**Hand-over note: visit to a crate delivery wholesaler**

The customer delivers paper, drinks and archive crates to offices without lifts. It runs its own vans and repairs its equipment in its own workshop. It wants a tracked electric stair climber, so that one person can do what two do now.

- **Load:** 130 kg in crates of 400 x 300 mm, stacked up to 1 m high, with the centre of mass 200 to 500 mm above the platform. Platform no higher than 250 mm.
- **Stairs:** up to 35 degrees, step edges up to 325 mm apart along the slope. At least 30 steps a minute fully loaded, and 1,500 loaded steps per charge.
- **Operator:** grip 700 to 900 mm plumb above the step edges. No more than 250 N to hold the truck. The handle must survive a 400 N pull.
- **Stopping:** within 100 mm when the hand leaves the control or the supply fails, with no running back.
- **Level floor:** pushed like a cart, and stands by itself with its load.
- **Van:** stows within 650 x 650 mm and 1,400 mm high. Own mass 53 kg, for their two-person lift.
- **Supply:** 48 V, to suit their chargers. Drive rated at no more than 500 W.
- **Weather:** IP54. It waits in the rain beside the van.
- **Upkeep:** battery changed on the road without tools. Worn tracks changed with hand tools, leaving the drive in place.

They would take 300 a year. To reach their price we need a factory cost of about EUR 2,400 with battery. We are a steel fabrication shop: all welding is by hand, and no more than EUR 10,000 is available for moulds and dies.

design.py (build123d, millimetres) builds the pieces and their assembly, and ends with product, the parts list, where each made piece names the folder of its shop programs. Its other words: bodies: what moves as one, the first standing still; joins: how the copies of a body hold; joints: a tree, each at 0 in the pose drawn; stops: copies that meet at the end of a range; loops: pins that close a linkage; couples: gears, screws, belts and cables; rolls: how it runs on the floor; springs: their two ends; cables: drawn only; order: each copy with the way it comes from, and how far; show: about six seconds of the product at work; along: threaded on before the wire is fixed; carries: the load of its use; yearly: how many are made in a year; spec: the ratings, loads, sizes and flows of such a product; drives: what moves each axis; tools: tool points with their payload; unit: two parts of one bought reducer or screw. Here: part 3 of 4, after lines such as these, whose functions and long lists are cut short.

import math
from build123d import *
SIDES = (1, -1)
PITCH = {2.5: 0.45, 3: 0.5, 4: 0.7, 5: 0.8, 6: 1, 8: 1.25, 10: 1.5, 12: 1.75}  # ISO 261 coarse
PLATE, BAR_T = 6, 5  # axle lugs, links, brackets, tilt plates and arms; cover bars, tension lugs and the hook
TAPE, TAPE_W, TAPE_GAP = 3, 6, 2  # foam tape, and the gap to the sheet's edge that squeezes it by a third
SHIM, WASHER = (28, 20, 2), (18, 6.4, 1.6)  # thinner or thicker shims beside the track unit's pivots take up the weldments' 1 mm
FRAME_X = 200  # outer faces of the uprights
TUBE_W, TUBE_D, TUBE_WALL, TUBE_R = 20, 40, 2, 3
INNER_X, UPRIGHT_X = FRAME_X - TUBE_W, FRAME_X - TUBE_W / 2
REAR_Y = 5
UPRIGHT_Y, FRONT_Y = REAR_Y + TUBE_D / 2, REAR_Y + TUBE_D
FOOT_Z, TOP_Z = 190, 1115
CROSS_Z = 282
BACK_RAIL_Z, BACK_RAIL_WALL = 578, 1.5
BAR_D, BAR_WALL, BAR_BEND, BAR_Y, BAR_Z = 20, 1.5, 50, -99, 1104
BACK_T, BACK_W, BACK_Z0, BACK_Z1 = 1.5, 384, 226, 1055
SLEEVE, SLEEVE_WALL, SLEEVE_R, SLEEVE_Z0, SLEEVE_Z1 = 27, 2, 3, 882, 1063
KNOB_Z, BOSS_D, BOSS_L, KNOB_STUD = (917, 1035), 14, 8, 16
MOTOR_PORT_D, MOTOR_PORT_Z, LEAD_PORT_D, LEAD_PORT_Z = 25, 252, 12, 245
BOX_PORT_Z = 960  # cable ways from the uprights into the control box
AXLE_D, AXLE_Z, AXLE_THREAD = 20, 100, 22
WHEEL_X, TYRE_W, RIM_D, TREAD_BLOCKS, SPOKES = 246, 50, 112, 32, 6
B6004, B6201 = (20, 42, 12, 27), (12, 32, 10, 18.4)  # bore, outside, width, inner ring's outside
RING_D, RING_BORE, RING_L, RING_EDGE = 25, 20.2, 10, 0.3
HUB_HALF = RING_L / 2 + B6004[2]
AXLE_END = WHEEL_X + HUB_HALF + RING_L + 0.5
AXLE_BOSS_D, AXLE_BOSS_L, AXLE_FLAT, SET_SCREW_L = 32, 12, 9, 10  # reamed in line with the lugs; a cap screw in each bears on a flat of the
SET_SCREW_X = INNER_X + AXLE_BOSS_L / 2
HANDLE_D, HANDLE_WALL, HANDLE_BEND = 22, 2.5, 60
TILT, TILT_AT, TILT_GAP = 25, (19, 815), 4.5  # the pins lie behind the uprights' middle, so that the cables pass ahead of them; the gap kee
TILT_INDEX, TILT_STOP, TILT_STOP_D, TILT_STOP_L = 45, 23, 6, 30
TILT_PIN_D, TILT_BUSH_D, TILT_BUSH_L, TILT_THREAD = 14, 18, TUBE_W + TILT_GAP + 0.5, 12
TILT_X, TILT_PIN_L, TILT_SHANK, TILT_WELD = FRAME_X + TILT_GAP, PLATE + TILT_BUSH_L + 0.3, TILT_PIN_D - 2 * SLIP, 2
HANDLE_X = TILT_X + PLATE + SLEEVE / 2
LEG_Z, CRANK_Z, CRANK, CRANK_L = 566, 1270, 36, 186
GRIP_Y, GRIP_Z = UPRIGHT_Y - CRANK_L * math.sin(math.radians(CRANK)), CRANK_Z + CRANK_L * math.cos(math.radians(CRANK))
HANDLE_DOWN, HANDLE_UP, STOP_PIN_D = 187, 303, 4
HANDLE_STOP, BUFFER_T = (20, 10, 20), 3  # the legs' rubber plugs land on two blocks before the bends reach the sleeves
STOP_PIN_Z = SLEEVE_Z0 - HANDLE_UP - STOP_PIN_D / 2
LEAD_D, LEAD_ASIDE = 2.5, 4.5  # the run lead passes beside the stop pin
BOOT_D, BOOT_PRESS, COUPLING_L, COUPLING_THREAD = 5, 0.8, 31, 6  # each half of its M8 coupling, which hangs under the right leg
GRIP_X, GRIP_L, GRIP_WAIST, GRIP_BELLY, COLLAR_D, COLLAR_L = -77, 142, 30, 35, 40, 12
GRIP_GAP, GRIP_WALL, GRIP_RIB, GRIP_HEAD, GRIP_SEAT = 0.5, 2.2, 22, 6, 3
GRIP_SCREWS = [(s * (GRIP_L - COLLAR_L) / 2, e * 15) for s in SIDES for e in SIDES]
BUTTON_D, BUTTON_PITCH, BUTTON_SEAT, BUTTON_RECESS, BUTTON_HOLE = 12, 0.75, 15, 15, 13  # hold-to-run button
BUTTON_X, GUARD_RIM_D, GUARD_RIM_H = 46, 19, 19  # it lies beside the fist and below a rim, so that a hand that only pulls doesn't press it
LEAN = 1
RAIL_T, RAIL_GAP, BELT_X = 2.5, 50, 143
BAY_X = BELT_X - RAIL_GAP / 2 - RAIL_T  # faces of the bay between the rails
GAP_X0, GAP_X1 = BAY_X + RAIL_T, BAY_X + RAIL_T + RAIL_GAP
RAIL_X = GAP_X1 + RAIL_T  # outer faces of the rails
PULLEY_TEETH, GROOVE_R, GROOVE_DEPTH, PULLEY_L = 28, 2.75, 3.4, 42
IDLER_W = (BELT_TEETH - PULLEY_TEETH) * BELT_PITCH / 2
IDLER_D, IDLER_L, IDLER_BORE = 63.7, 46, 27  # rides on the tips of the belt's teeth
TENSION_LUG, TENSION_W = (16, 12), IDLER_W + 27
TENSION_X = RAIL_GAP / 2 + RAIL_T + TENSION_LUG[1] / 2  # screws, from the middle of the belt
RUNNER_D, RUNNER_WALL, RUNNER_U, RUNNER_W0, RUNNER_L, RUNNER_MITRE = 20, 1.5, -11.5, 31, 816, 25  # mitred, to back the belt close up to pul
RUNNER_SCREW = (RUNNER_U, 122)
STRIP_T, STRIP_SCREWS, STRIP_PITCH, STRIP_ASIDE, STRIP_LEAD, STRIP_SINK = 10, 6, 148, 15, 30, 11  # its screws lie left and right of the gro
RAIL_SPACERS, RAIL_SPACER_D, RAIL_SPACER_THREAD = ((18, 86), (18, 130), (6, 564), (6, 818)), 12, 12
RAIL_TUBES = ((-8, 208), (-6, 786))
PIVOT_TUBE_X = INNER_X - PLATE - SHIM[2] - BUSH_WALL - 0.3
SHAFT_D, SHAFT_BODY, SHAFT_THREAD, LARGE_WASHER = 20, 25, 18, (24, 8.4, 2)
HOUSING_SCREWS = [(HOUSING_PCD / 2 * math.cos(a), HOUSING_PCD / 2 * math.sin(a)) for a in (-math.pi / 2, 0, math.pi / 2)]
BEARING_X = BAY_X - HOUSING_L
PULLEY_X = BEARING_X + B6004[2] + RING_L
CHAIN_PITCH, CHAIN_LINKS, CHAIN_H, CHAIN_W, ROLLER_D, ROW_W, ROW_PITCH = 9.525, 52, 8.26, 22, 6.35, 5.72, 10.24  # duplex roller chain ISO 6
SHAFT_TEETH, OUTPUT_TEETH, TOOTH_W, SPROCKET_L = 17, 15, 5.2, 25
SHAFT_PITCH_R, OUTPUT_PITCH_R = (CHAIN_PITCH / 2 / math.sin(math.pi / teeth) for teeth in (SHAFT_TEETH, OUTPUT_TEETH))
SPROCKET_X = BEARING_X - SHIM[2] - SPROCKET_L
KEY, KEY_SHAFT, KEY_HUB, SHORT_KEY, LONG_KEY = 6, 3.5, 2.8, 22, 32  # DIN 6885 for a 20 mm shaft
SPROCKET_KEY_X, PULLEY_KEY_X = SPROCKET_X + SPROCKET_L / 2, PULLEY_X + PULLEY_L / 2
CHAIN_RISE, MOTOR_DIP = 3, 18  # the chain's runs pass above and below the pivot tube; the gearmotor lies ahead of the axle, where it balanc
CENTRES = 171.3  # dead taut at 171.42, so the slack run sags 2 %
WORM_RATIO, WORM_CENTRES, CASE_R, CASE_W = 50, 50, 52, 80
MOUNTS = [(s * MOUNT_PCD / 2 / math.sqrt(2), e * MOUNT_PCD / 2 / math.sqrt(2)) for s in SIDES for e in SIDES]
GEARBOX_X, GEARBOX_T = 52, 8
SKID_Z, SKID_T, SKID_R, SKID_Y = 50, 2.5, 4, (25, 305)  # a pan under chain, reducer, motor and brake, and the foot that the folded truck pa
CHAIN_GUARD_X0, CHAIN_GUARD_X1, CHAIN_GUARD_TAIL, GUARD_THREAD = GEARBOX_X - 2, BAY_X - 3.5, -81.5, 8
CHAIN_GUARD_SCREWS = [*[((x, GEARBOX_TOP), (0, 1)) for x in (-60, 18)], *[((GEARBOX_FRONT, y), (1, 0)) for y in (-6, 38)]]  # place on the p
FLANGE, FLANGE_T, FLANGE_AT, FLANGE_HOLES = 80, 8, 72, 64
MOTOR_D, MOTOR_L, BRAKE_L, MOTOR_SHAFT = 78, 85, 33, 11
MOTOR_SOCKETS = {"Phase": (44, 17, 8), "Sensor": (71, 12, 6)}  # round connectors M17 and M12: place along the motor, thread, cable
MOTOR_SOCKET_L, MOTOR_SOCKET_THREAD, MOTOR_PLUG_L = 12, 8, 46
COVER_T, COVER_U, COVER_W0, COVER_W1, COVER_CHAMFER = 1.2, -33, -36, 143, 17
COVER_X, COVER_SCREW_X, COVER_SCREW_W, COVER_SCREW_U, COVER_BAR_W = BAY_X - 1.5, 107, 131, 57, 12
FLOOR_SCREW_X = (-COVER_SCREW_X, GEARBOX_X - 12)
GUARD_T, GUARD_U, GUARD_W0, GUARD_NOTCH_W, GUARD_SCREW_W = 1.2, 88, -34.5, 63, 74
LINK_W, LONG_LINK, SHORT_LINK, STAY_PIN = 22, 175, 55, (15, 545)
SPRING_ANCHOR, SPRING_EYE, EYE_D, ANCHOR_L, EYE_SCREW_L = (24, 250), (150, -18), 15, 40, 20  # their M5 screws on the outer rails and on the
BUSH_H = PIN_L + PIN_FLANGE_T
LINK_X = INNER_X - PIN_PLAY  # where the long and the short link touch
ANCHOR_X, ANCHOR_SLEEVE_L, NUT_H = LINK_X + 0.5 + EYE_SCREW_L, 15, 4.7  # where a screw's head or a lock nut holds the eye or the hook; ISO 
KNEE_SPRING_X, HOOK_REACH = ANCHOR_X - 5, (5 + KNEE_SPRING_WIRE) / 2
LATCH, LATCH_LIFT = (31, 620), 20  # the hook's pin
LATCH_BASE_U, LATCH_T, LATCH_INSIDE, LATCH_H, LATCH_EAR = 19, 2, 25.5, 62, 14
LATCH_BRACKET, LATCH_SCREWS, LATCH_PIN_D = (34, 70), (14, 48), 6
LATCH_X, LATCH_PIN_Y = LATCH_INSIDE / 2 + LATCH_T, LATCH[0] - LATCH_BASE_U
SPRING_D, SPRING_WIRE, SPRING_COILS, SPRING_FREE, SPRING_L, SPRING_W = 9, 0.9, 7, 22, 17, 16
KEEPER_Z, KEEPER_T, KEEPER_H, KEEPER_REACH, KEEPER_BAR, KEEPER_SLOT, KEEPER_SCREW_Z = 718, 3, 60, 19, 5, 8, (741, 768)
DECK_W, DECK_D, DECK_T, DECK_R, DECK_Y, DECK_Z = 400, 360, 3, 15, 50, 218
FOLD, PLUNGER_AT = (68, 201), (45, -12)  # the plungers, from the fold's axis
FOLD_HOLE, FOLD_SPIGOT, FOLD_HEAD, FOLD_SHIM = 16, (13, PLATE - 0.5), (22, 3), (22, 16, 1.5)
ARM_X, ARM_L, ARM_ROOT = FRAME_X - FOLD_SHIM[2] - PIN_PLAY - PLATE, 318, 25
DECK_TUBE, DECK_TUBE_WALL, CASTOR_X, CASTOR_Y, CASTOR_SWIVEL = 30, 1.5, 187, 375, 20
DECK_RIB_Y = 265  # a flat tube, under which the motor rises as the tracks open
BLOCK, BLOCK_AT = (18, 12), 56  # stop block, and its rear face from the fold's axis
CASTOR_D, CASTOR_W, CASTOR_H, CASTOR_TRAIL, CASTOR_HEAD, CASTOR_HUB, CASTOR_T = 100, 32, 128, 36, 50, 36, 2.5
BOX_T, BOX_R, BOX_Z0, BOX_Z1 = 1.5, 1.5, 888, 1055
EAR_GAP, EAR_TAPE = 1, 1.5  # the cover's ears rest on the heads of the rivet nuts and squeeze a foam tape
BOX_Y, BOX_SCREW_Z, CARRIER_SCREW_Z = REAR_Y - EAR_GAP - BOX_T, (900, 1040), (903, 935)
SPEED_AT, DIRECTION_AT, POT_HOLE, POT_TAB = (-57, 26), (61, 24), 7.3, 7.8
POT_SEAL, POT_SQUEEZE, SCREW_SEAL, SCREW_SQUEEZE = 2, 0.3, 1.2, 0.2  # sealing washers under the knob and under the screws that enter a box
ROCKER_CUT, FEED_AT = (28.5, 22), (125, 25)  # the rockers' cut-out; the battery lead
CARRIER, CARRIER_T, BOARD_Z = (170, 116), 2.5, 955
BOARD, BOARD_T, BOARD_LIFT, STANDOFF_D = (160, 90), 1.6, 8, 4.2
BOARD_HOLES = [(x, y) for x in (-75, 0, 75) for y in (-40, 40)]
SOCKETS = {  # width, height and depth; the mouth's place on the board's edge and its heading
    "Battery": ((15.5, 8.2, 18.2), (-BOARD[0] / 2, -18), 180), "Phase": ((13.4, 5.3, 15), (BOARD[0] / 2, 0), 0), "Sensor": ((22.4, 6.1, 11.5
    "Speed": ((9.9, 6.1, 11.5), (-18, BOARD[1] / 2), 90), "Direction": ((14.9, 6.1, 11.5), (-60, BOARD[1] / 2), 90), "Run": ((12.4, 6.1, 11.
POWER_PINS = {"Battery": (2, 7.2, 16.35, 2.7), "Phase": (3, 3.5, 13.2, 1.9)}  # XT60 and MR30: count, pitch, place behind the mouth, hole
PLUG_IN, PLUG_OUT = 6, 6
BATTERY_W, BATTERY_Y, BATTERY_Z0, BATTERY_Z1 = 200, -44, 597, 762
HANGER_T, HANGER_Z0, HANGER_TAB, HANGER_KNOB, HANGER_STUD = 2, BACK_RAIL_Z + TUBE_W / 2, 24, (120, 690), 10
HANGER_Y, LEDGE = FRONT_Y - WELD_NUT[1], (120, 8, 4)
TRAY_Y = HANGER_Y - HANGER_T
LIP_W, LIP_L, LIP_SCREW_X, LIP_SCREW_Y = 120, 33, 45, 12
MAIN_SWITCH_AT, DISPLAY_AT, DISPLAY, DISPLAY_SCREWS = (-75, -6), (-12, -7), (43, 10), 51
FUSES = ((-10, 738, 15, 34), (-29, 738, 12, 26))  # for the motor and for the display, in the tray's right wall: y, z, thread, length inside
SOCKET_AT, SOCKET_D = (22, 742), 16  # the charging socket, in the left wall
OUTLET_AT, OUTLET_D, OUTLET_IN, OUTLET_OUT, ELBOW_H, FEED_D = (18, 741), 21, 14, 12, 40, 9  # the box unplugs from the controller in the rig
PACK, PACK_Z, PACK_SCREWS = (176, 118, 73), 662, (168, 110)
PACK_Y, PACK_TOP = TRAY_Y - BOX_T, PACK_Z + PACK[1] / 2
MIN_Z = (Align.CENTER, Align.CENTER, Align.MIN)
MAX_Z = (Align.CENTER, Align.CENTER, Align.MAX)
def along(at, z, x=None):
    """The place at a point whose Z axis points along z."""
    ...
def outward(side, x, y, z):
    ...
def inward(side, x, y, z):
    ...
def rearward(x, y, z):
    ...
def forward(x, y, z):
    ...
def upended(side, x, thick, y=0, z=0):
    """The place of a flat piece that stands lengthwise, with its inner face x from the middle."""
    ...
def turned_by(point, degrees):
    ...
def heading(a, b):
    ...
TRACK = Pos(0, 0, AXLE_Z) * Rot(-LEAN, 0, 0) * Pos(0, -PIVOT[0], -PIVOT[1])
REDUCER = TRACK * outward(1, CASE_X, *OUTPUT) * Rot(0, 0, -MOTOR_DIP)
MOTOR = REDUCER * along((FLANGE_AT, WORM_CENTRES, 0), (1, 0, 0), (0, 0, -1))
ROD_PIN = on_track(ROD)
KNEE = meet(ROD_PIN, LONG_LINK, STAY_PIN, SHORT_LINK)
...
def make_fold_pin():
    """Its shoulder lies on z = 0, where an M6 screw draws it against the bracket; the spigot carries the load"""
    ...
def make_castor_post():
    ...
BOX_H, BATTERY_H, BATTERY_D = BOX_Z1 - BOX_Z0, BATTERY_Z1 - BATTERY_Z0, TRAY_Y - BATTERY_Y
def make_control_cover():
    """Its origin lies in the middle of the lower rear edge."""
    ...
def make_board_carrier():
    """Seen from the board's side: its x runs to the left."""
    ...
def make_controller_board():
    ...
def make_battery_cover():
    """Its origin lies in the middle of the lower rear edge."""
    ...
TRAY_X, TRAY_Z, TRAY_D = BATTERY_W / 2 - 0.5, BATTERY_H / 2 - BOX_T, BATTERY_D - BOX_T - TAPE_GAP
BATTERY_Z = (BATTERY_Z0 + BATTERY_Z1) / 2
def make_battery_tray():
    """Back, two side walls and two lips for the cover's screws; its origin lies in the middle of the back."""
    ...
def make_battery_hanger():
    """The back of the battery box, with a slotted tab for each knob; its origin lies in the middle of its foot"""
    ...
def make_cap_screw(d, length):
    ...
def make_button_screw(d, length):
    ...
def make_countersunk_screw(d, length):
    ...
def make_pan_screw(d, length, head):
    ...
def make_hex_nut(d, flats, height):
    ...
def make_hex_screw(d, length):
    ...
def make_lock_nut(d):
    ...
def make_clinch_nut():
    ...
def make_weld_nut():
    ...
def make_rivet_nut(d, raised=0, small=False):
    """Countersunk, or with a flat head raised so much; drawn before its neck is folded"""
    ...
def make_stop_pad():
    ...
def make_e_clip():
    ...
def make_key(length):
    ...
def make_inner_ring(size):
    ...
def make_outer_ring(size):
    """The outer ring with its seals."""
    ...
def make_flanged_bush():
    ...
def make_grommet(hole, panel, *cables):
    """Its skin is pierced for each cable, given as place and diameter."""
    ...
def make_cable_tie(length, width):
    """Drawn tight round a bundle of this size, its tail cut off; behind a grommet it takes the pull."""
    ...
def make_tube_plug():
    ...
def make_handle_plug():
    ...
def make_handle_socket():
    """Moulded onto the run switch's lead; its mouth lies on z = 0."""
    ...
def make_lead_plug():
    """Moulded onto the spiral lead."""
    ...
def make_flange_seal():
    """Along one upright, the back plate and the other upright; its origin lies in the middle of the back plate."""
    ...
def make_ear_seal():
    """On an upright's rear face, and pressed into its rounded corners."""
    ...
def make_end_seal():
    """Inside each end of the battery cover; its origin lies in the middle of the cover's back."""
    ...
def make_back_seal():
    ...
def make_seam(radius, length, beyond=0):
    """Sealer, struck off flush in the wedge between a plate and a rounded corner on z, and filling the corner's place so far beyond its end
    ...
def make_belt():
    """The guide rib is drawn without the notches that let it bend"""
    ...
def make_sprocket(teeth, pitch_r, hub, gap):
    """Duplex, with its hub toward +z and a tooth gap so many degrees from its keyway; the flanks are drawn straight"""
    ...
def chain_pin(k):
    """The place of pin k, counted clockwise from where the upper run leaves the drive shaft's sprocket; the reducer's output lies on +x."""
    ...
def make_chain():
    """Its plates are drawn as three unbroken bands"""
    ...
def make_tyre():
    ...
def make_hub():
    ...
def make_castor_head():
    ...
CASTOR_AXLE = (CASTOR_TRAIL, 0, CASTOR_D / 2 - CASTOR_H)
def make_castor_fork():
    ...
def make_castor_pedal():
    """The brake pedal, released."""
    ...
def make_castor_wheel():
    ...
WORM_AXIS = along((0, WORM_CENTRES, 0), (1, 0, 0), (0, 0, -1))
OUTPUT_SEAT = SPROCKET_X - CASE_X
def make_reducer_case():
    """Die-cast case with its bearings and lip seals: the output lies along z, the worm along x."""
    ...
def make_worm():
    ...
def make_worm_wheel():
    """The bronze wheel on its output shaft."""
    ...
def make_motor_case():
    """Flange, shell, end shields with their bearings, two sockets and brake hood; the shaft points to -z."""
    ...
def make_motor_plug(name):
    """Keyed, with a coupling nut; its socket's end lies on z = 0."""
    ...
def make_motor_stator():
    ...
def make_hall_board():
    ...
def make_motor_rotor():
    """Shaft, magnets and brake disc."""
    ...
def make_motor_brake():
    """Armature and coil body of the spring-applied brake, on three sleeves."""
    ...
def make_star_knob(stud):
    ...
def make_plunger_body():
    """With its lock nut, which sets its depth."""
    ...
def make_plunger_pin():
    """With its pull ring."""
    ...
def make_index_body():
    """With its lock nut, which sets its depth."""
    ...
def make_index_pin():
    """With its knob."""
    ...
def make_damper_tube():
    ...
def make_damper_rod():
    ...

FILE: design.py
def make_pot_body():
    with BuildPart() as body:
        Cylinder(8.25, 8.5, align=MAX_Z)
        with Locations((0, -8, -3)):  # track board and lugs
            Box(14, 16, 1.4)
        Cylinder(3.5, 7, align=MIN_Z)
        with Locations((POT_TAB, 0, 0.4)):
            Box(0.9, 2.4, 1.8)
        with Locations((0, 0, 7)):
            bored(6.1, 8.5)
    return body.part


def make_pot_shaft():
    with BuildPart() as shaft:
        add(revolved((0, -1.4), (3, -1.4), (3, 14.5), (2.5, 15), (0, 15)))
        with Locations((0, 6.5, 13)):
            Box(10, 10, 10, mode=Mode.SUBTRACT)
    return shaft.part


def make_speed_knob():
    """In the potentiometer's frame."""
    with BuildPart() as knob:
        add(revolved((0, 4), (10.5, 4), (10.5, 6), (9.5, 7), (9, 16), (8, 17), (6.8, 17), (6.8, 16.4), (6.4, 16.4), (6.4, 17), (0, 17)))  # with the seam of its cap
        with Locations((0, 0, 13)), PolarLocations(10.2, 10):
            Cylinder(1.8, 12, mode=Mode.SUBTRACT)
        with Locations((0, 0, 7.5)):
            bored(13, 6)
        add(make_pot_shaft(), mode=Mode.SUBTRACT)
    return knob.part


ROCKER_PIVOT, ROCKER_TILT = 1.1, 8


def make_rocker_housing():
    length, width = ROCKER_CUT
    with BuildPart() as housing:
        with BuildSketch():
            RectangleRounded(length + 6, width + 6, 2)
        extrude(amount=3)
        chamfer(housing.faces().sort_by(Axis.Z)[-1].edges(), 1)
        Box(length - 0.3, width - 0.3, 17, align=MAX_Z)
        with BuildSketch(Plane.XZ):  # snap wedges
            Polygon((length / 2 - 0.2, -0.8), (length / 2 + 0.55, -3.4), (length / 2 - 0.2, -11), align=None)
            mirror(about=Plane.YZ)
        extrude(amount=5, both=True)
        with Locations((0, 0, -5.6)):
            Box(length - 2.3, width - 1.7, 10, align=MIN_Z, mode=Mode.SUBTRACT)
        with Locations(rearward(0, 0, ROCKER_PIVOT)):
            Cylinder(0.65, width - 0.8, mode=Mode.SUBTRACT)
        with Locations((0, 0, -17)), GridLocations(10, 11, 2, 2):  # 6.3 mm tabs
            Box(0.8, 6.3, 9, align=MAX_Z)
    return housing.part


def make_rocker():
    """About its pivots."""
    r = ROCKER_CUT[0] / 2 - 1.4
    with BuildPart() as rocker:
        with BuildSketch(Plane.XZ):
            Circle(r)
            Polygon((0, 4), (-r, 6), (-r, -2), (r, -2), (r, 6), align=None, mode=Mode.INTERSECT)
        extrude(amount=ROCKER_CUT[1] / 2 - 1, both=True)
        Cylinder(0.6, ROCKER_CUT[1] - 0.9, rotation=(90, 0, 0))
    return rocker.part


def make_button_body():
    with BuildPart() as body:
        add(revolved((0, -18), (5, -18), (5, -12), (BUTTON_D / 2, -12), (BUTTON_D / 2, 0), (7, 0), (7, 1), (6.3, 1.5), (4.6, 1.5), (4.6, -5), (0, -5)))
        with Locations((0, 0, -18)), GridLocations(5, 0, 2, 1):
            Box(0.5, 2, 4, align=MAX_Z)
    return body.part


def make_button():
    return revolved((0, -3.5), (4.5, -3.5), (4.5, 2.5), (3.8, 3.2), (0, 3.2))


def make_display():
    with BuildPart() as display:
        Box(DISPLAY_SCREWS + 8, DISPLAY[1] + 10, 8, align=MAX_Z)
        Box(*DISPLAY, BOX_T + 1.5, align=MIN_Z)
        with GridLocations(DISPLAY_SCREWS, 0, 2, 1):
            bored(2.5, 7)
    return display.part


def make_fuse_holder(d, length):
    r = d / 2
    return revolved((0, -length), (r - 2.5, -length), (r - 2.5, 4 - length), (r - 0.7, 4 - length), (r - 0.7, -10), (r, -10), (r, 0), (r + 2, 0), (r + 2, 2), (r - 0.5, 2), (r - 0.5, 10), (r - 1.5, 11), (0, 11))


def make_charge_socket():
    """Its contacts are female, so that nothing live can be touched."""
    with BuildPart() as socket:
        add(revolved((0, -7.5), (8, -7.5), (8, -2.5), (9.5, -2.5), (9.5, 0), (8, 0), (8, 11.5), (0, 11.5)))
        with PolarLocations(3.8, 3):
            Cylinder(1, 12, align=MAX_Z)  # solder cups
            with Locations((0, 0, 11.5)):
                bored(2, 9)
    return socket.part


def make_charge_cap():
    return revolved((0, 11.5), (7.8, 11.5), (7.8, 5), (9.5, 5), (9.5, 12.5), (9, 13), (0, 13))


def plug_nose(width, height):
    """The keyed section that a plug and its socket share."""
    with BuildSketch() as nose:
        with Locations((0, height / 2)):
            Rectangle(width - 1.6, height - 1.6)
        chamfer(nose.vertices().group_by(Axis.X)[-1], height / 5)
    return Plane.YZ * nose.sketch


def make_socket(name):
    width, height, depth = SOCKETS[name][0]
    with BuildPart() as socket:
        Box(depth, width, height, align=(Align.MAX, Align.CENTER, Align.MIN))
        extrude(plug_nose(width, height), amount=-PLUG_IN, mode=Mode.SUBTRACT)
        if name in POWER_PINS:
            count, pitch, behind, hole = POWER_PINS[name]
            with Locations((-behind, 0, 0)), GridLocations(0, pitch, 1, count):
                Cylinder(hole / 2 - 0.15, BOARD_T + 1.5, align=MAX_Z)
    return socket.part


def make_battery_outlet():
    """Its flange lies on z = 0; its contacts are female."""
    r = OUTLET_D / 2
    return revolved((0, -OUTLET_IN), (r - 2, -OUTLET_IN), (r - 2, -8), (r, -8), (r, 0), (r + 3, 0), (r + 3, 3), (r, 3), (r, OUTLET_OUT), (0, OUTLET_OUT))


def make_outlet_plug():
    """Angled, with a bayonet ring; in the outlet's frame, its cable leaving along +y."""
    r, elbow = OUTLET_D / 2, FEED_AT[0] - TRAY_X
    with BuildPart() as plug:
        add(revolved((0, OUTLET_OUT), (r, OUTLET_OUT), (r, 3.5), (r + 3, 3.5), (r + 3, 15), (r, 16), (r, elbow + 8), (r - 2, elbow + 10), (0, elbow + 10)))
        with Locations(forward(0, 0, elbow)):
            add(revolved((0, 0), (8, 0), (8, ELBOW_H - 10), (FEED_D / 2 + 1, ELBOW_H), (0, ELBOW_H)))
    return plug.part


def make_plug(name):
    width, height, _ = SOCKETS[name][0]
    with BuildPart() as plug:
        Box(PLUG_OUT, width, height, align=(Align.MIN, Align.CENTER, Align.MIN))
        chamfer(plug.edges().filter_by(Axis.X), 0.5)
        extrude(plug_nose(width + 0.03, height), amount=0.2 - PLUG_IN)
    return plug.part


def make_cell_pack():
    """52 cells of size 18650 in staggered rows of seven and eight, between their welded connectors."""
    with BuildPart() as pack:
        for row in range(7):
            with Locations((0, 16.5 * (row - 3), PACK[2] / 2)), GridLocations(19, 0, 7 + row % 2, 1):
                Cylinder(9.1, PACK[2] - 8.4)
        with Locations((0, 0, 4.1), (0, 0, PACK[2] - 4.1)):
            Box(140, 106, 0.2)
    return pack.part


def make_cell_holder():
    """Its fixing face lies on z = 0."""
    with BuildPart() as holder:
        with Locations((0, 0, 4), (0, 0, PACK[2] - 4)):
            Box(PACK[0], PACK[1], 8)
        with GridLocations(*PACK_SCREWS, 2, 2):
            Box(8, 8, PACK[2], align=MIN_Z)
            Cylinder(2, 10, align=MIN_Z, mode=Mode.SUBTRACT)  # M4 inserts
        add(make_cell_pack(), mode=Mode.SUBTRACT)
    return holder.part


def make_protection_board():
    with BuildPart() as board:
        Box(110, PACK[2], 1.6, align=MIN_Z)
        with Locations((20, 0, 1.6)):
            Box(60, 44, 4, align=MIN_Z)  # heat spreader on the switches
    return board.part


# ---------------------------------------------------------------- assembly

def corners(pitch):
    return [(s * pitch[0] / 2, e * pitch[1] / 2) for s in SIDES for e in SIDES]


LINK_TURN, STAY_ANGLE = Rot(0, 0, heading(ROD_PIN, KNEE)), Rot(0, 0, heading(STAY_PIN, KNEE))
STOP_SCREW_AT = tuple(a + b for a, b in zip(ROD_PIN, turned_by(STOP_SCREW, heading(ROD_PIN, KNEE))))
CASTORS = [Pos(s * CASTOR_X, CASTOR_Y, CASTOR_H) * Rot(0, 0, CASTOR_SWIVEL - 90) for s in SIDES]
TENSIONERS = [(s * (BELT_X + e * TENSION_X), s * e) for s in SIDES for e in SIDES]
IDLER_BEARINGS = [TRACK * outward(1, s * (BELT_X + e * (IDLER_L - B6201[2]) / 2) - B6201[2] / 2, 0, IDLER_W) for s in SIDES for e in SIDES]
WHEEL_BEARINGS = [outward(s, x, 0, AXLE_Z) for s in SIDES for x in (WHEEL_X - HUB_HALF, WHEEL_X + RING_L / 2)]
SHAFT_ENDS = [*[TRACK * outward(s, PULLEY_X + PULLEY_L, 0, 0) for s in SIDES], REDUCER * Pos(0, 0, OUTPUT_SEAT + SPROCKET_L)]
KEY_FLOOR, STRIP_HEAD_DEPTH = SHAFT_D / 2 - KEY_SHAFT, (STRIP_SINK - 2.24 * 4) / 2
KNOBS = [(s * HANDLE_X, UPRIGHT_Y - HANDLE_D / 2 - KNOB_STUD, z) for s in SIDES for z in KNOB_Z]
REAR_GRIP, FRONT_GRIP = rearward(GRIP_X, GRIP_Y, GRIP_Z), forward(GRIP_X, GRIP_Y, GRIP_Z)
CONTROLLER = along((0, BOX_Y + BOX_T, BOARD_Z), (0, 1, 0), (-1, 0, 0))
MOUTHS = {name: CONTROLLER * Pos(*at, BOARD_LIFT + BOARD_T) * Rot(0, 0, way) for name, (_, at, way) in SOCKETS.items()}
RUN_SWITCH, COUPLING = FRONT_GRIP * Pos(BUTTON_X, 0, BUTTON_SEAT), Pos(HANDLE_X + LEAD_ASIDE, UPRIGHT_Y, LEG_Z - BUFFER_T - COUPLING_L)
OUTLET, CHARGING = outward(1, TRAY_X, *OUTLET_AT), outward(-1, TRAY_X - BOX_T, *SOCKET_AT)
MOTOR_CABLES = ((-3.5, MOTOR_SOCKETS["Phase"][2]), (4.5, MOTOR_SOCKETS["Sensor"][2]))  # place in the grommet, diameter

MOTOR_PLUGS = {name: MOTOR * along((MOTOR_D / 2 + MOTOR_SOCKET_L, 0, z), (1, 0, 0)) for name, (z, _, _) in MOTOR_SOCKETS.items()}
GEARBOX, CHAIN = outward(1, GEARBOX_X, *OUTPUT_AT), TRACK * outward(1, SPROCKET_X, 0, 0) * Rot(0, 0, CHAIN_RISE)
MOUNT_SEATS = [REDUCER * Pos(*at, CASE_W / 2 + GEARBOX_T) for at in MOUNTS]
SHAFT = TRACK * outward(1, 0, 0, 0)
SHAFT_GAP, OUTPUT_GAP = heading((0, 0), chain_pin(CHAIN_LINKS - 4)) + CHAIN_RISE, heading((CENTRES, 0), chain_pin(21)) + MOTOR_DIP + CHAIN_RISE  # where rollers lie
RUNNER_SEATS = [TRACK * outward(s, GAP_X1, *RUNNER_SCREW) for s in SIDES]
KNEE_SPRING_WAY = (Vector(0, *EYE) - Vector(0, *ANCHOR)).normalized()
KNEE_SPRING_AT, KNEE_SPRING_ACROSS = Vector(-KNEE_SPRING_X, *ANCHOR) - HOOK_REACH * KNEE_SPRING_WAY, KNEE_SPRING_WAY.rotate(Axis.X, -90)
HANGER_KNOBS = [rearward(s * HANGER_KNOB[0], TRAY_Y, HANGER_KNOB[1]) for s in SIDES]
PACK_SEATS = [forward(x, HANGER_Y, PACK_Z + z) for x, z in corners(PACK_SCREWS)]
BOX_SEAM_L, TRAY_BEND = BOX_H + (TAPE_W - BOX_T) / 2, BOX_R + BOX_T
POT = Pos(*SPEED_AT, BOX_Z1 - BOX_T)
DIRECTION, MAIN_SWITCH = Pos(*DIRECTION_AT, BOX_Z1) * Rot(0, 0, 90), Pos(*MAIN_SWITCH_AT, BATTERY_Z1) * Rot(0, 0, 90)
STRIP_SEATS = [TRACK * rearward(s * BELT_X + x, RUNNER_U - RUNNER_D / 2, RUNNER_W0 + z) for s in SIDES for x, z in STRIP_HOLES]
ON_SEAL = Pos(0, 0, SCREW_SEAL - SCREW_SQUEEZE)
BOX_SEATS = [rearward(s * UPRIGHT_X, REAR_Y, z) for s in SIDES for z in BOX_SCREW_Z]
LIP_SCREWS = [along((s * LIP_SCREW_X, LIP_SCREW_Y, z), (0, 0, up)) for z, up in ((BATTERY_Z1, 1), (BATTERY_Z0, -1)) for s in SIDES]

if __name__ == "__main__":
    tube_plug, sleeve, knob_boss, axle_lug, platform_bracket, stop_block = make_tube_plug(), make_sleeve(), make_knob_boss(), make_axle_lug(), make_platform_bracket(), make_stop_block()
    inner_rail, outer_rail, runner, slide_strip, rail_tube = make_inner_rail(), make_outer_rail(), make_runner(), make_slide_strip(), make_rail_tube()
    cover_bar, tension_lug, rail_spacer, shim, washer = make_cover_bar(), make_tension_lug(), make_rail_spacer(), ring(*SHIM), ring(*WASHER)
    pulley, housing, idler, idler_axle, belt, large_washer = make_pulley(), make_bearing_housing(), make_idler(), make_idler_axle(), make_belt(), ring(*LARGE_WASHER)
    long_link, short_link, rod_spacer, pivot_bush, flanged_bush = make_long_link(), make_short_link(), make_rod_spacer(), make_pivot_bush(), make_flanged_bush()
    deck_arm, fold_pin, castor_post, tilt_plate = make_deck_arm(), make_fold_pin(), make_castor_post(), make_tilt_plate()
    castor_head, castor_fork, castor_pedal, castor_wheel = make_castor_head(), make_castor_fork(), make_castor_pedal(), make_castor_wheel()
    tyre, hub, axle_sleeve, spacer_ring, star_knob = make_tyre(), make_hub(), make_axle_sleeve(), make_spacer_ring(), make_star_knob(KNOB_STUD)
    inner_6004, outer_6004, inner_6201, outer_6201 = make_inner_ring(B6004), make_outer_ring(B6004), make_inner_ring(B6201), make_outer_ring(B6201)
    cap_m6x12, cap_m6x16, button_m4x8, button_m4x6, nut_m5 = make_cap_screw(6, 12), make_cap_screw(6, 16), make_button_screw(4, 8), make_button_screw(4, 6), make_hex_nut(5, 8, NUT_H)
    rocker_housing, rocker, clinch_nut, rivet_nut_m4, screw_seal = make_rocker_housing(), make_rocker(), make_clinch_nut(), make_rivet_nut(4, small=True), ring(8, 4, SCREW_SEAL)
    assembly = Compound(children=[
        Pos(UPRIGHT_X, UPRIGHT_Y, FOOT_Z) * make_right_upright(),  # Right upright-1
        Pos(-UPRIGHT_X, UPRIGHT_Y, FOOT_Z) * make_left_upright(),  # Left upright-1
        *[outward(s, INNER_X, *STAY_PIN) * make_crush_tube() for s in SIDES],  # Crush tube
        outward(1, -INNER_X, UPRIGHT_Y, CROSS_Z) * make_cross_tube(),  # Cross tube-1
        outward(1, -INNER_X, FRONT_Y - TUBE_W / 2, BACK_RAIL_Z) * make_back_rail(),  # Back rail-1
        Pos(0, REAR_Y, BAR_Z) * make_u_bar(),  # U-bar-1
        rearward(0, FRONT_Y + BACK_T, BACK_Z0) * make_back_plate(),  # Back plate-1
        Pos(0, TRAY_Y - 0.5, HANGER_Z0) * make_battery_ledge(),  # Battery ledge-1
        *[rearward(s * HANGER_KNOB[0], FRONT_Y, HANGER_KNOB[1]) * make_weld_nut() for s in SIDES],  # Weld nut
        *[inward(s, TILT_X, *TILT_AT) * make_tilt_bush() for s in SIDES],  # Tilt bush
        *[inward(s, TILT_X, *INDEX_AT) * make_index_bush() for s in SIDES],  # Index bush
        *[upended(s, INNER_X - PLATE, PLATE, 0, AXLE_Z) * axle_lug for s in SIDES],  # Axle lug
        *[outward(s, INNER_X, 0, AXLE_Z) * make_axle_boss() for s in SIDES],  # Axle boss
        *[forward(s * (FRAME_X + HANDLE_STOP[0] / 2), UPRIGHT_Y, LEG_Z - BUFFER_T - HANDLE_DOWN - HANDLE_STOP[1] / 2) * make_handle_stop() for s in SIDES],  # Handle stop
        *[upended(s, FRAME_X, PLATE, *FOLD) * platform_bracket for s in SIDES],  # Platform bracket
        *[upended(s, FRAME_X - BLOCK[1], BLOCK[1], FOLD[0] + BLOCK_AT, FOLD[1] - ARM_ROOT) * stop_block for s in SIDES],  # Stop block
        *[along((s * UPRIGHT_X, UPRIGHT_Y, z), (0, 0, up), (1, 0, 0)) * tube_plug for z, up in ((TOP_Z, 1), (FOOT_Z, -1)) for s in SIDES],  # Tube plug
        *[inward(-1, INNER_X, UPRIGHT_Y, z) * make_grommet(MOTOR_PORT_D, TUBE_WALL, *MOTOR_CABLES) for z in (MOTOR_PORT_Z, BOX_PORT_Z)],  # Motor cable grommet
        *[place * make_grommet(LEAD_PORT_D, TUBE_WALL, (0, LEAD_D)) for place in (outward(1, FRAME_X, UPRIGHT_Y, LEAD_PORT_Z), inward(1, INNER_X, UPRIGHT_Y, BOX_PORT_Z))],  # Lead grommet
        *[forward(s * (BAY_X + RAIL_T / 2), REAR_Y, CROSS_Z) * make_stop_pad() for s in SIDES],  # Stop pad
        *[rearward(UPRIGHT_X, REAR_Y, z) * make_rivet_nut(5) for z in KEEPER_SCREW_Z],  # Keeper rivet nut
        Pos(UPRIGHT_X, REAR_Y, KEEPER_Z) * make_keeper(),  # Keeper-1
        *[rearward(UPRIGHT_X, REAR_Y - KEEPER_T, z) * make_button_screw(5, 16) for z in KEEPER_SCREW_Z],  # Keeper screw

        outward(1, 0, 0, AXLE_Z) * make_axle(),  # Axle-1
        *[rearward(s * SET_SCREW_X, -AXLE_FLAT - SET_SCREW_L, AXLE_Z) * make_cap_screw(6, SET_SCREW_L) for s in SIDES],  # Axle set screw
        *[inward(s, INNER_X - PLATE, 0, AXLE_Z) * shim for s in SIDES],  # Swing shim
        *[outward(s, INNER_X + AXLE_BOSS_L, 0, AXLE_Z) * axle_sleeve for s in SIDES],  # Axle sleeve
        *[outward(s, WHEEL_X, 0, AXLE_Z) * tyre for s in SIDES],  # Tyre
        *[outward(s, WHEEL_X, 0, AXLE_Z) * hub for s in SIDES],  # Hub
        *[place * inner_6004 for place in WHEEL_BEARINGS],  # Wheel bearing inner
        *[place * outer_6004 for place in WHEEL_BEARINGS],  # Wheel bearing outer
        *[outward(s, x, 0, AXLE_Z) * spacer_ring for x in (WHEEL_X - RING_L / 2, WHEEL_X + HUB_HALF) for s in SIDES],  # Spacer ring
        *[outward(s, AXLE_END, 0, AXLE_Z) * ring(30, 10.5, 2.5) for s in SIDES],  # Wheel washer
        *[outward(s, AXLE_END + 2.5, 0, AXLE_Z) * make_hex_screw(10, 20) for s in SIDES],  # Wheel bolt

        *[upended(s, TILT_X, PLATE, *TILT_AT) * tilt_plate for s in SIDES],  # Tilt plate
        *[inward(s, TILT_X + PLATE, *TILT_AT) * make_tilt_pin() for s in SIDES],  # Tilt pin
        *[Pos(s * HANDLE_X, UPRIGHT_Y, SLEEVE_Z0) * sleeve for s in SIDES],  # Sleeve
        *[rearward(x, UPRIGHT_Y - SLEEVE / 2, z) * knob_boss for x, _, z in KNOBS],  # Knob boss
        *[inward(s, TILT_X + PLATE - TILT_PIN_L, *TILT_AT) * washer for s in SIDES],  # Tilt washer
        *[inward(s, TILT_X + PLATE - TILT_PIN_L - WASHER[2], *TILT_AT) * cap_m6x12 for s in SIDES],  # Tilt screw
        *[outward(s, INNER_X, *TILT_STOP_AT) * ring(TILT_STOP_D, 3.6, TILT_STOP_L) for s in SIDES],  # Tilt stop
        *[inward(s, TILT_X - TILT_BUSH_L, *INDEX_AT) * make_index_body() for s in SIDES],  # Index body
        *[inward(s, TILT_X - TILT_BUSH_L, *INDEX_AT) * make_index_pin() for s in SIDES],  # Index pin
        Pos(0, UPRIGHT_Y, LEG_Z) * make_handle(),  # Handle-1
        *[forward(s * HANDLE_X, UPRIGHT_Y - 15, STOP_PIN_Z) * ring(STOP_PIN_D, 2.4, 30) for s in SIDES],  # Stop pin
        *[Pos(s * HANDLE_X, UPRIGHT_Y, LEG_Z) * make_handle_plug() for s in SIDES],  # Handle plug
        COUPLING * make_handle_socket(),  # Handle socket-1
        COUPLING * make_lead_plug(),  # Lead plug-1
        *[rearward(*at) * star_knob for at in KNOBS],  # Star knob
        REAR_GRIP * make_rear_grip(),  # Rear grip-1
        FRONT_GRIP * make_front_grip(),  # Front grip-1
        *[REAR_GRIP * Pos(*at, GRIP_SEAT) * make_pan_screw(2.9, 9.5, 5.5) for at in GRIP_SCREWS],  # Grip screw
        RUN_SWITCH * make_button_body(),  # Run switch-1
        RUN_SWITCH * make_button(),  # Run button-1

        *[TRACK * upended(s, BAY_X, RAIL_T) * inner_rail for s in SIDES],  # Inner rail
        *[TRACK * upended(s, GAP_X1, RAIL_T) * outer_rail for s in SIDES],  # Outer rail
        *[TRACK * Pos(s * BELT_X, RUNNER_U, RUNNER_W0) * runner for s in SIDES],  # Runner
        *[TRACK * Pos(s * BELT_X, RUNNER_U - RUNNER_D / 2, RUNNER_W0) * slide_strip for s in SIDES],  # Slide strip
        *[place * rivet_nut_m4 for place in STRIP_SEATS],  # Strip rivet nut
        *[place * Pos(0, 0, STRIP_T - STRIP_HEAD_DEPTH) * make_countersunk_screw(4, 20) for place in STRIP_SEATS],  # Strip screw
        *[TRACK * outward(1, -BAY_X, *at) * rail_tube for at in RAIL_TUBES],  # Rail tube
        outward(1, -PIVOT_TUBE_X, 0, AXLE_Z) * make_pivot_tube(),  # Pivot tube-1
        *[outward(s, PIVOT_TUBE_X, 0, AXLE_Z) * flanged_bush for s in SIDES],  # Swing bush
        TRACK * forward(0, COVER_U + COVER_T, COVER_SCREW_W) * cover_bar,  # Cover bar-1
        TRACK * rearward(0, GUARD_U - GUARD_T, GUARD_SCREW_W) * cover_bar,  # Cover bar-2
        TRACK * Pos(0, COVER_SCREW_U, COVER_W0 + COVER_T) * make_floor_bar(),  # Floor bar-1
        GEARBOX * make_gearbox_plate(),  # Gearbox plate-1
        Pos(0, 0, SKID_Z) * make_skid(),  # Skid-1
        *[TRACK * along((x, 0, TENSION_W), (0, 0, 1), (0, -way, 0)) * tension_lug for x, way in TENSIONERS],  # Tension lug
        *[TRACK * along((x, 0, TENSION_W + BAR_T), (0, 0, 1), (0, 1, 0)) * make_cap_screw(5, 40) for x, _ in TENSIONERS],  # Tension screw
        *[TRACK * along((x, 0, TENSION_W), (0, 0, -1), (0, 1, 0)) * nut_m5 for x, _ in TENSIONERS],  # Tension nut
        *[TRACK * outward(s, GAP_X0, *at) * rail_spacer for s in SIDES for at in RAIL_SPACERS],  # Rail spacer
        *[TRACK * inward(s, BAY_X, *at) * cap_m6x12 for s in SIDES for at in RAIL_SPACERS],  # Inner rail screw
        *[TRACK * outward(s, RAIL_X, *at) * cap_m6x12 for s in SIDES for at in RAIL_SPACERS],  # Outer rail screw
        *[place * make_rivet_nut(5, small=True) for place in RUNNER_SEATS],  # Runner rivet nut
        *[place * Pos(0, 0, RAIL_T) * make_cap_screw(5, 16) for place in RUNNER_SEATS],  # Runner screw
        *[TRACK * outward(1, s * BELT_X, 0, 0) * belt for s in SIDES],  # Belt
        *[TRACK * outward(1, s * BELT_X, 0, IDLER_W) * idler for s in SIDES],  # Idler
        *[TRACK * outward(1, s * BELT_X, 0, IDLER_W) * idler_axle for s in SIDES],  # Idler axle
        *[TRACK * outward(1, s * (BELT_X + e * (IDLER_L + 1.5) / 2) - 1.5 / 2, 0, IDLER_W) * ring(18, B6201[0], 1.5) for s in SIDES for e in SIDES],  # Idler shim
        *[place * inner_6201 for place in IDLER_BEARINGS],  # Idler bearing inner
        *[place * outer_6201 for place in IDLER_BEARINGS],  # Idler bearing outer

        SHAFT * make_drive_shaft(),  # Drive shaft-1
        SHAFT * Pos(0, 0, SPROCKET_X) * make_sprocket(SHAFT_TEETH, SHAFT_PITCH_R, 40, SHAFT_GAP),  # Shaft sprocket-1
        SHAFT * Pos(0, 0, SPROCKET_X + SPROCKET_L) * shim,  # Sprocket shim-1
        TRACK * forward(SPROCKET_KEY_X, KEY_FLOOR, 0) * make_key(SHORT_KEY),  # Gear key-1
        *[TRACK * outward(s, BEARING_X, 0, 0) * inner_6004 for s in SIDES],  # Drive bearing inner
        *[TRACK * outward(s, BEARING_X, 0, 0) * outer_6004 for s in SIDES],  # Drive bearing outer
        *[TRACK * outward(s, BEARING_X, 0, 0) * housing for s in SIDES],  # Bearing housing
        *[TRACK * outward(s, GAP_X0, *at) * make_button_screw(5, 16) for s in SIDES for at in HOUSING_SCREWS],  # Housing screw
        *[TRACK * outward(s, PULLEY_X - RING_L, 0, 0) * spacer_ring for s in SIDES],  # Spacer ring
        *[TRACK * forward(s * PULLEY_KEY_X, KEY_FLOOR, 0) * make_key(LONG_KEY) for s in SIDES],  # Pulley key
        *[TRACK * upended(s, PULLEY_X, PULLEY_L) * pulley for s in SIDES],  # Pulley
        *[place * large_washer for place in SHAFT_ENDS],  # Shaft washer
        *[place * Pos(0, 0, LARGE_WASHER[2]) * make_cap_screw(8, 16) for place in SHAFT_ENDS],  # Shaft screw
        REDUCER * make_reducer_case(),  # Reducer case-1
        REDUCER * WORM_AXIS * make_worm(),  # Worm-1
        REDUCER * make_worm_wheel(),  # Worm wheel-1
        REDUCER * along((KEY_FLOOR, 0, OUTPUT_SEAT + SPROCKET_L / 2), (1, 0, 0), (0, 0, 1)) * make_key(SHORT_KEY),  # Gear key-2
        REDUCER * Pos(0, 0, OUTPUT_SEAT) * make_sprocket(OUTPUT_TEETH, OUTPUT_PITCH_R, 34, OUTPUT_GAP),  # Reducer sprocket-1
        CHAIN * Pos(0, 0, (ROW_PITCH + TOOTH_W) / 2) * make_chain(),  # Chain-1
        MOTOR * make_motor_case(),  # Motor case-1
        MOTOR * make_motor_stator(),  # Motor stator-1
        MOTOR * Pos(0, 0, MOTOR_L - 12) * make_hall_board(),  # Hall board-1
        MOTOR * Pos(0, 0, MOTOR_L) * make_motor_brake(),  # Motor brake-1
        MOTOR * make_motor_rotor(),  # Motor rotor-1
        *[MOTOR * Pos(*at, FLANGE_T) * make_cap_screw(5, 16) for at in corners((FLANGE_HOLES, FLANGE_HOLES))],  # Motor screw
        MOTOR_PLUGS["Phase"] * make_motor_plug("Phase"),  # Motor plug-1
        MOTOR_PLUGS["Sensor"] * make_motor_plug("Sensor"),  # Hall plug-1
        *[place * large_washer for place in MOUNT_SEATS],  # Gearbox washer
        *[place * Pos(0, 0, LARGE_WASHER[2]) * make_hex_screw(8, 20) for place in MOUNT_SEATS],  # Gearbox screw
        GEARBOX * Pos(0, 0, CHAIN_GUARD_X1 - GEARBOX_X) * make_chain_guard(),  # Chain guard-1
        *[GEARBOX * along((*at, GEARBOX_T / 2), (*way, 0)) * Pos(0, 0, GUARD_T) * button_m4x8 for at, way in CHAIN_GUARD_SCREWS],  # Guard screw
        TRACK * rearward(0, GUARD_U, 0) * make_gear_guard(),  # Gear guard-1
        *[TRACK * forward(s * COVER_SCREW_X, GUARD_U, GUARD_SCREW_W) * button_m4x8 for s in SIDES],  # Guard screw
        TRACK * make_drive_cover(),  # Drive cover-1
        *[TRACK * rearward(s * COVER_SCREW_X, COVER_U, COVER_SCREW_W) * button_m4x8 for s in SIDES],  # Cover screw
        *[TRACK * along((x, COVER_SCREW_U, COVER_W0), (0, 0, -1)) * button_m4x8 for x in FLOOR_SCREW_X],  # Cover screw

        outward(1, 0, *ROD_PIN) * LINK_TURN * make_cross_rod(),  # Cross rod-1
        *[inward(s, LINK_X, *ROD_PIN) * rod_spacer for s in SIDES],  # Rod spacer
        *[upended(s, LINK_X, PLATE, *ROD_PIN) * LINK_TURN * long_link for s in SIDES],  # Long link
        *[outward(s, LINK_X + PLATE, *ROD_PIN) * washer for s in SIDES],  # Rod washer
        *[outward(s, LINK_X + PLATE + WASHER[2], *ROD_PIN) * cap_m6x12 for s in SIDES],  # Rod screw
        *[inward(s, LINK_X, *STOP_SCREW_AT) * make_cap_screw(6, 8) for s in SIDES],  # Knee stop
        *[upended(s, LINK_X - PLATE, PLATE, *STAY_PIN) * STAY_ANGLE * short_link for s in SIDES],  # Short link
        *[outward(s, LINK_X, *KNEE) * pivot_bush for s in SIDES],  # Pivot bush
        *[inward(s, INNER_X, *STAY_PIN) * pivot_bush for s in SIDES],  # Pivot bush
        along(KNEE_SPRING_AT, KNEE_SPRING_WAY, KNEE_SPRING_ACROSS) * make_knee_spring(),  # Knee spring-1
        along((KNEE_SPRING_X, *ANCHOR), KNEE_SPRING_WAY, KNEE_SPRING_ACROSS) * make_damper_rod(),  # Damper rod-1
        along((KNEE_SPRING_X, *EYE), -KNEE_SPRING_WAY, KNEE_SPRING_ACROSS) * make_damper_tube(),  # Damper tube-1
        *[inward(s, GAP_X1, *ANCHOR) * make_hex_screw(5, ANCHOR_L) for s in SIDES],  # Anchor screw
        *[outward(s, ANCHOR_X, *ANCHOR) * make_lock_nut(5) for s in SIDES],  # Anchor lock nut
        *[outward(s, RAIL_X, *ANCHOR) * make_anchor_sleeve() for s in SIDES],  # Anchor sleeve
        *[outward(s, RAIL_X + ANCHOR_SLEEVE_L, *ANCHOR) * nut_m5 for s in SIDES],  # Anchor nut
        *[outward(s, ANCHOR_X, *EYE) * make_cap_screw(5, EYE_SCREW_L) for s in SIDES],  # Link anchor screw
        *[outward(s, LINK_X + PLATE, *EYE) * nut_m5 for s in SIDES],  # Link anchor nut
        *[outward(s, LINK_X + BUSH_H, *KNEE) * cap_m6x16 for s in SIDES],  # Knee screw
        *[outward(s, FRAME_X, *STAY_PIN) * make_button_screw(6, 40) for s in SIDES],  # Stay screw
        *[inward(s, INNER_X - BUSH_H, *STAY_PIN) * make_lock_nut(6) for s in SIDES],  # Stay nut

        TRACK * rearward(UPRIGHT_X, LATCH_BASE_U, LATCH[1]) * make_latch_bracket(),  # Latch bracket-1
        TRACK * Pos(UPRIGHT_X, LATCH_BASE_U, LATCH[1]) * make_latch_body(),  # Latch body-1
        *[TRACK * forward(UPRIGHT_X + x, LATCH_BASE_U + LATCH_T, LATCH[1] + w) * make_cap_screw(4, 16) for x, w in corners(LATCH_SCREWS)],  # Latch screw
        *[TRACK * rearward(UPRIGHT_X + x, LATCH_BASE_U - RAIL_T, LATCH[1] + w) * make_lock_nut(4) for x, w in corners(LATCH_SCREWS)],  # Latch nut
        TRACK * outward(1, UPRIGHT_X - BAR_T / 2, *LATCH) * make_latch_hook(),  # Latch hook-1
        *[TRACK * along((UPRIGHT_X + s * (BAR_T / 2 + 0.1), *LATCH), (s, 0, 0)) * ring(12, 6.4, 10) for s in SIDES],  # Latch sleeve
        TRACK * outward(1, UPRIGHT_X + LATCH_X, *LATCH) * make_latch_pin(),  # Latch pin-1
        TRACK * inward(1, UPRIGHT_X - LATCH_X - 0.2, *LATCH) * Rot(0, 0, 180) * make_e_clip(),  # Latch clip-1
        TRACK * forward(UPRIGHT_X, LATCH_BASE_U, LATCH[1] + SPRING_W) * make_latch_spring(),  # Latch spring-1

        Pos(0, DECK_Y, DECK_Z - DECK_T) * make_deck(),  # Deck-1
        *[upended(s, ARM_X, PLATE, *FOLD) * deck_arm for s in SIDES],  # Deck arm
        outward(1, -ARM_X, DECK_RIB_Y, DECK_Z - DECK_T - TUBE_W / 2) * make_deck_rib(),  # Deck rib-1
        outward(1, -ARM_X, CASTOR_Y, DECK_Z - DECK_T - DECK_TUBE / 2) * make_deck_tube(),  # Deck tube-1
        *[place * Rot(180, 0, 0) * castor_post for place in CASTORS],  # Castor post
        *[place * castor_head for place in CASTORS],  # Castor head
        *[place * castor_fork for place in CASTORS],  # Castor fork
        *[place * castor_pedal for place in CASTORS],  # Castor pedal
        *[place * rearward(*CASTOR_AXLE) * castor_wheel for place in CASTORS],  # Castor wheel
        *[inward(s, FRAME_X, *FOLD) * ring(*FOLD_SHIM) for s in SIDES],  # Fold shim
        *[outward(s, FRAME_X, *FOLD) * fold_pin for s in SIDES],  # Fold pin
        *[outward(s, FRAME_X + PLATE, *FOLD) * washer for s in SIDES],  # Fold washer
        *[outward(s, FRAME_X + PLATE + WASHER[2], *FOLD) * cap_m6x16 for s in SIDES],  # Fold screw
        *[outward(s, FRAME_X + PLATE, *PLUNGER) * make_plunger_body() for s in SIDES],  # Plunger body
        *[outward(s, FRAME_X + PLATE, *PLUNGER) * make_plunger_pin() for s in SIDES],  # Plunger pin

        Pos(0, BOX_Y, BOX_Z0) * make_control_cover(),  # Control cover-1
        *[Pos(0, FRONT_Y, z) * make_flange_seal() for z in (BOX_Z1 - TAPE_W / 2, BOX_Z0 + BOX_T / 2)],  # Flange seal

        *[Pos(s * UPRIGHT_X, REAR_Y, BOX_Z0) * make_ear_seal() for s in SIDES],  # Ear seal
        *[along((s * (INNER_X + TUBE_R), FRONT_Y - TUBE_R, BOX_Z1 - BOX_SEAM_L / 2), (0, 0, -s), (-s, 0, 0)) * make_seam(TUBE_R, BOX_SEAM_L) for s in SIDES],  # Box seam
        *[place * make_rivet_nut(4, EAR_GAP) for place in BOX_SEATS],  # Box rivet nut
        *[place * Pos(0, 0, EAR_GAP + BOX_T) * make_button_screw(4, 12) for place in BOX_SEATS],  # Box screw
        CONTROLLER * make_board_carrier(),  # Board carrier-1
        *[forward(0, BOX_Y + BOX_T + CARRIER_T, z) * clinch_nut for z in CARRIER_SCREW_Z],  # Carrier nut
        *[rearward(0, BOX_Y, z) * screw_seal for z in CARRIER_SCREW_Z],  # Screw seal
        *[rearward(0, BOX_Y, z) * ON_SEAL * button_m4x8 for z in CARRIER_SCREW_Z],  # Carrier screw
        *[CONTROLLER * Pos(*at) * ring(STANDOFF_D, 3, BOARD_LIFT) for at in BOARD_HOLES],  # Standoff
        CONTROLLER * Pos(0, 0, BOARD_LIFT) * make_controller_board(),  # Controller board-1
        *[CONTROLLER * Pos(*at, BOARD_LIFT + BOARD_T) * make_pan_screw(3, 6, 5.6) for at in BOARD_HOLES],  # Board screw
        MOUTHS["Battery"] * make_socket("Battery"),  # Battery socket-1
        MOUTHS["Battery"] * make_plug("Battery"),  # Battery plug-1
        MOUTHS["Phase"] * make_socket("Phase"),  # Phase socket-1
        MOUTHS["Phase"] * make_plug("Phase"),  # Phase plug-1
        MOUTHS["Sensor"] * make_socket("Sensor"),  # Sensor socket-1
        MOUTHS["Sensor"] * make_plug("Sensor"),  # Sensor plug-1
        MOUTHS["Speed"] * make_socket("Speed"),  # Speed socket-1
        MOUTHS["Speed"] * make_plug("Speed"),  # Speed plug-1
        MOUTHS["Direction"] * make_socket("Direction"),  # Direction socket-1
        MOUTHS["Direction"] * make_plug("Direction"),  # Direction plug-1
        MOUTHS["Run"] * make_socket("Run"),  # Run socket-1
        MOUTHS["Run"] * make_plug("Run"),  # Run plug-1
        POT * make_pot_body(),  # Speed potentiometer-1
        POT * make_pot_shaft(),  # Potentiometer shaft-1
        POT * Pos(0, 0, BOX_T) * ring(20, 7, POT_SEAL),  # Potentiometer seal-1
        POT * Pos(0, 0, BOX_T + POT_SEAL - POT_SQUEEZE) * make_hex_nut(7, 10, 2),  # Potentiometer nut-1
        POT * make_speed_knob(),  # Speed knob-1
        DIRECTION * rocker_housing,  # Direction switch-1
        DIRECTION * Pos(0, 0, ROCKER_PIVOT) * rocker,  # Direction rocker-1
        along((*FEED_AT, BOX_Z0), (0, 0, -1), (0, 1, 0)) * make_grommet(LEAD_PORT_D, BOX_T, (0, FEED_D)),  # Battery lead grommet-1
        along((*FEED_AT, BOX_Z0 + BOX_T + 2), (0, 0, 1), (0, 1, 0)) * make_cable_tie(FEED_D + 0.2, FEED_D + 0.2),  # Battery lead tie-1
        along((6 - INNER_X, UPRIGHT_Y, BOX_PORT_Z + 3.3), (43, 0, 21), (0, 1, 0)) * make_cable_tie(15.4, 8.2),  # Motor cable tie-1
        *[place * make_cable_tie(LEAD_D + 0.1, LEAD_D + 0.1) for place in (inward(1, FRAME_X - TUBE_WALL - 2, UPRIGHT_Y, LEAD_PORT_Z), Pos(HANDLE_X + LEAD_ASIDE, UPRIGHT_Y, LEG_Z))],  # Lead tie

        rearward(0, HANGER_Y, HANGER_Z0) * make_battery_hanger(),  # Battery hanger-1
        *[place * washer for place in HANGER_KNOBS],  # Hanger washer
        *[place * Pos(0, 0, WASHER[2]) * make_star_knob(HANGER_STUD) for place in HANGER_KNOBS],  # Battery knob
        Pos(0, TRAY_Y, BATTERY_Z) * make_battery_tray(),  # Battery tray-1
        *[along((s * (TRAY_X - TRAY_BEND), TRAY_Y - TRAY_BEND, BATTERY_Z), (0, 0, s), (s, 0, 0)) * make_seam(TRAY_BEND, 2 * (TRAY_Z - TRAY_BEND), TRAY_BEND) for s in SIDES],  # Tray seam
        *[place * Pos(0, 0, -2 * BOX_T) * Rot(180, 0, 0) * clinch_nut for place in LIP_SCREWS],  # Tray nut
        rearward(0, PACK_Y, PACK_Z) * make_cell_holder(),  # Cell holder-1
        rearward(0, PACK_Y, PACK_Z) * make_cell_pack(),  # Cell pack-1
        Pos(-20, PACK_Y - PACK[2] / 2, PACK_TOP) * make_protection_board(),  # Protection board-1
        *[place * ON_SEAL * make_button_screw(4, 12) for place in PACK_SEATS],  # Pack screw
        outward(1, TRAY_X, *FUSES[0][:2]) * make_fuse_holder(*FUSES[0][2:]),  # Fuse holder-1
        inward(1, TRAY_X - BOX_T, *FUSES[0][:2]) * make_hex_nut(FUSES[0][2], 18, 3),  # Fuse holder nut-1
        outward(1, TRAY_X, *FUSES[1][:2]) * make_fuse_holder(*FUSES[1][2:]),  # Display fuse holder-1
        inward(1, TRAY_X - BOX_T, *FUSES[1][:2]) * make_hex_nut(FUSES[1][2], 14, 3),  # Display fuse nut-1
        Pos(0, BATTERY_Y, BATTERY_Z0) * make_battery_cover(),  # Battery cover-1
        *[upended(s, BATTERY_W / 2 - TAPE_W, TAPE_W, BATTERY_Y + BOX_T, BATTERY_Z) * make_end_seal() for s in SIDES],  # Battery end seal
        Pos(0, TRAY_Y, BATTERY_Z1 - BOX_T) * make_back_seal(),  # Battery top seal-1
        Pos(0, TRAY_Y, BATTERY_Z0 + BOX_T - TAPE_W) * make_back_seal(),  # Battery bottom seal-1
        CHARGING * make_charge_socket(),  # Charging socket-1
        CHARGING * Pos(0, 0, BOX_T) * make_hex_nut(SOCKET_D, 19, 2.5),  # Charging socket nut-1
        CHARGING * make_charge_cap(),  # Charging cap-1
        OUTLET * make_battery_outlet(),  # Battery outlet-1
        inward(1, TRAY_X - BOX_T, *OUTLET_AT) * make_hex_nut(OUTLET_D, 25, 4),  # Outlet nut-1
        OUTLET * make_outlet_plug(),  # Outlet plug-1
        *[place * screw_seal for place in (*LIP_SCREWS, *PACK_SEATS)],  # Screw seal
        *[place * ON_SEAL * button_m4x6 for place in LIP_SCREWS],  # Battery screw
        MAIN_SWITCH * rocker_housing,  # Main switch-1
        MAIN_SWITCH * Pos(0, 0, ROCKER_PIVOT) * Rot(0, ROCKER_TILT, 0) * rocker,  # Main rocker-1
        Pos(*DISPLAY_AT, BATTERY_Z1 - BOX_T) * make_display(),  # Charge display-1
        *[Pos(DISPLAY_AT[0] + s * DISPLAY_SCREWS / 2, DISPLAY_AT[1], BATTERY_Z1) * make_pan_screw(2.5, 6, 5) for s in SIDES],  # Display screw
    ])


# ---------------------------------------------------------------- product

STEEL, MILD, BLACK, ZINC = "structural steel S355", "mild steel S235", "black paint", "zinc steel"
X, Y, Z = Vector(1, 0, 0), Vector(0, 1, 0), Vector(0, 0, 1)
U, W = Y.rotate(Axis.X, -LEAN), Z.rotate(Axis.X, -LEAN)  # forward and up along the track unit
MOTOR_WAY = Plane(MOTOR).z_dir
RIGHT_LEFT = (("right", 1, 1), ("left", 2, -1))  # name, copy, side


def n(name, *numbers):
    return [f"{name}-{k}" for k in numbers or (1,)]


def all_of(name, count):
    return n(name, *range(1, count + 1))


def point(place, *at):
    return (place * Pos(*at)).position if at else place.position


def made(name, material=STEEL, finish=BLACK, **more):
    return {name: {"folder": name.lower().replace(" ", "_").replace("-", "_"), "material": material, "finish": finish, **more}}


def unit(sold_as, *parts):
    """The parts of a bought unit, each as name, material, finish, grams and its threads."""
    return {name: {"bought": sold_as, "material": material, "finish": finish, "grams": grams, **({"threads": threads} if threads else {})} for name, material, finish, grams, *threads in parts}


def thread(male, d, start, end, pitch=None):
    return {"male": male, "d": d, "pitch": pitch or PITCH[d], "from": start, "to": end}


def panel_thread(male, d, pitch, z0, z1):
    return thread(male, d, (0, 0, z0), (0, 0, z1), pitch)


def put(copies, way=Z, travel=60):
    return {"put": copies, "from": way, "travel": travel}


def group(name, steps, way, travel):
    return [{"group": name, "steps": steps}, put([f"@{name}"], way, travel)]


def joined(how, *pairs):
    return [[a, b, how] for first, second in pairs for a in first for b in second]


def hinge(name, on, moves, at, axis=X, **more):
    return {"name": name, "type": "hinge", "on": on, "moves": moves, "at": at, "axis": axis, **more}
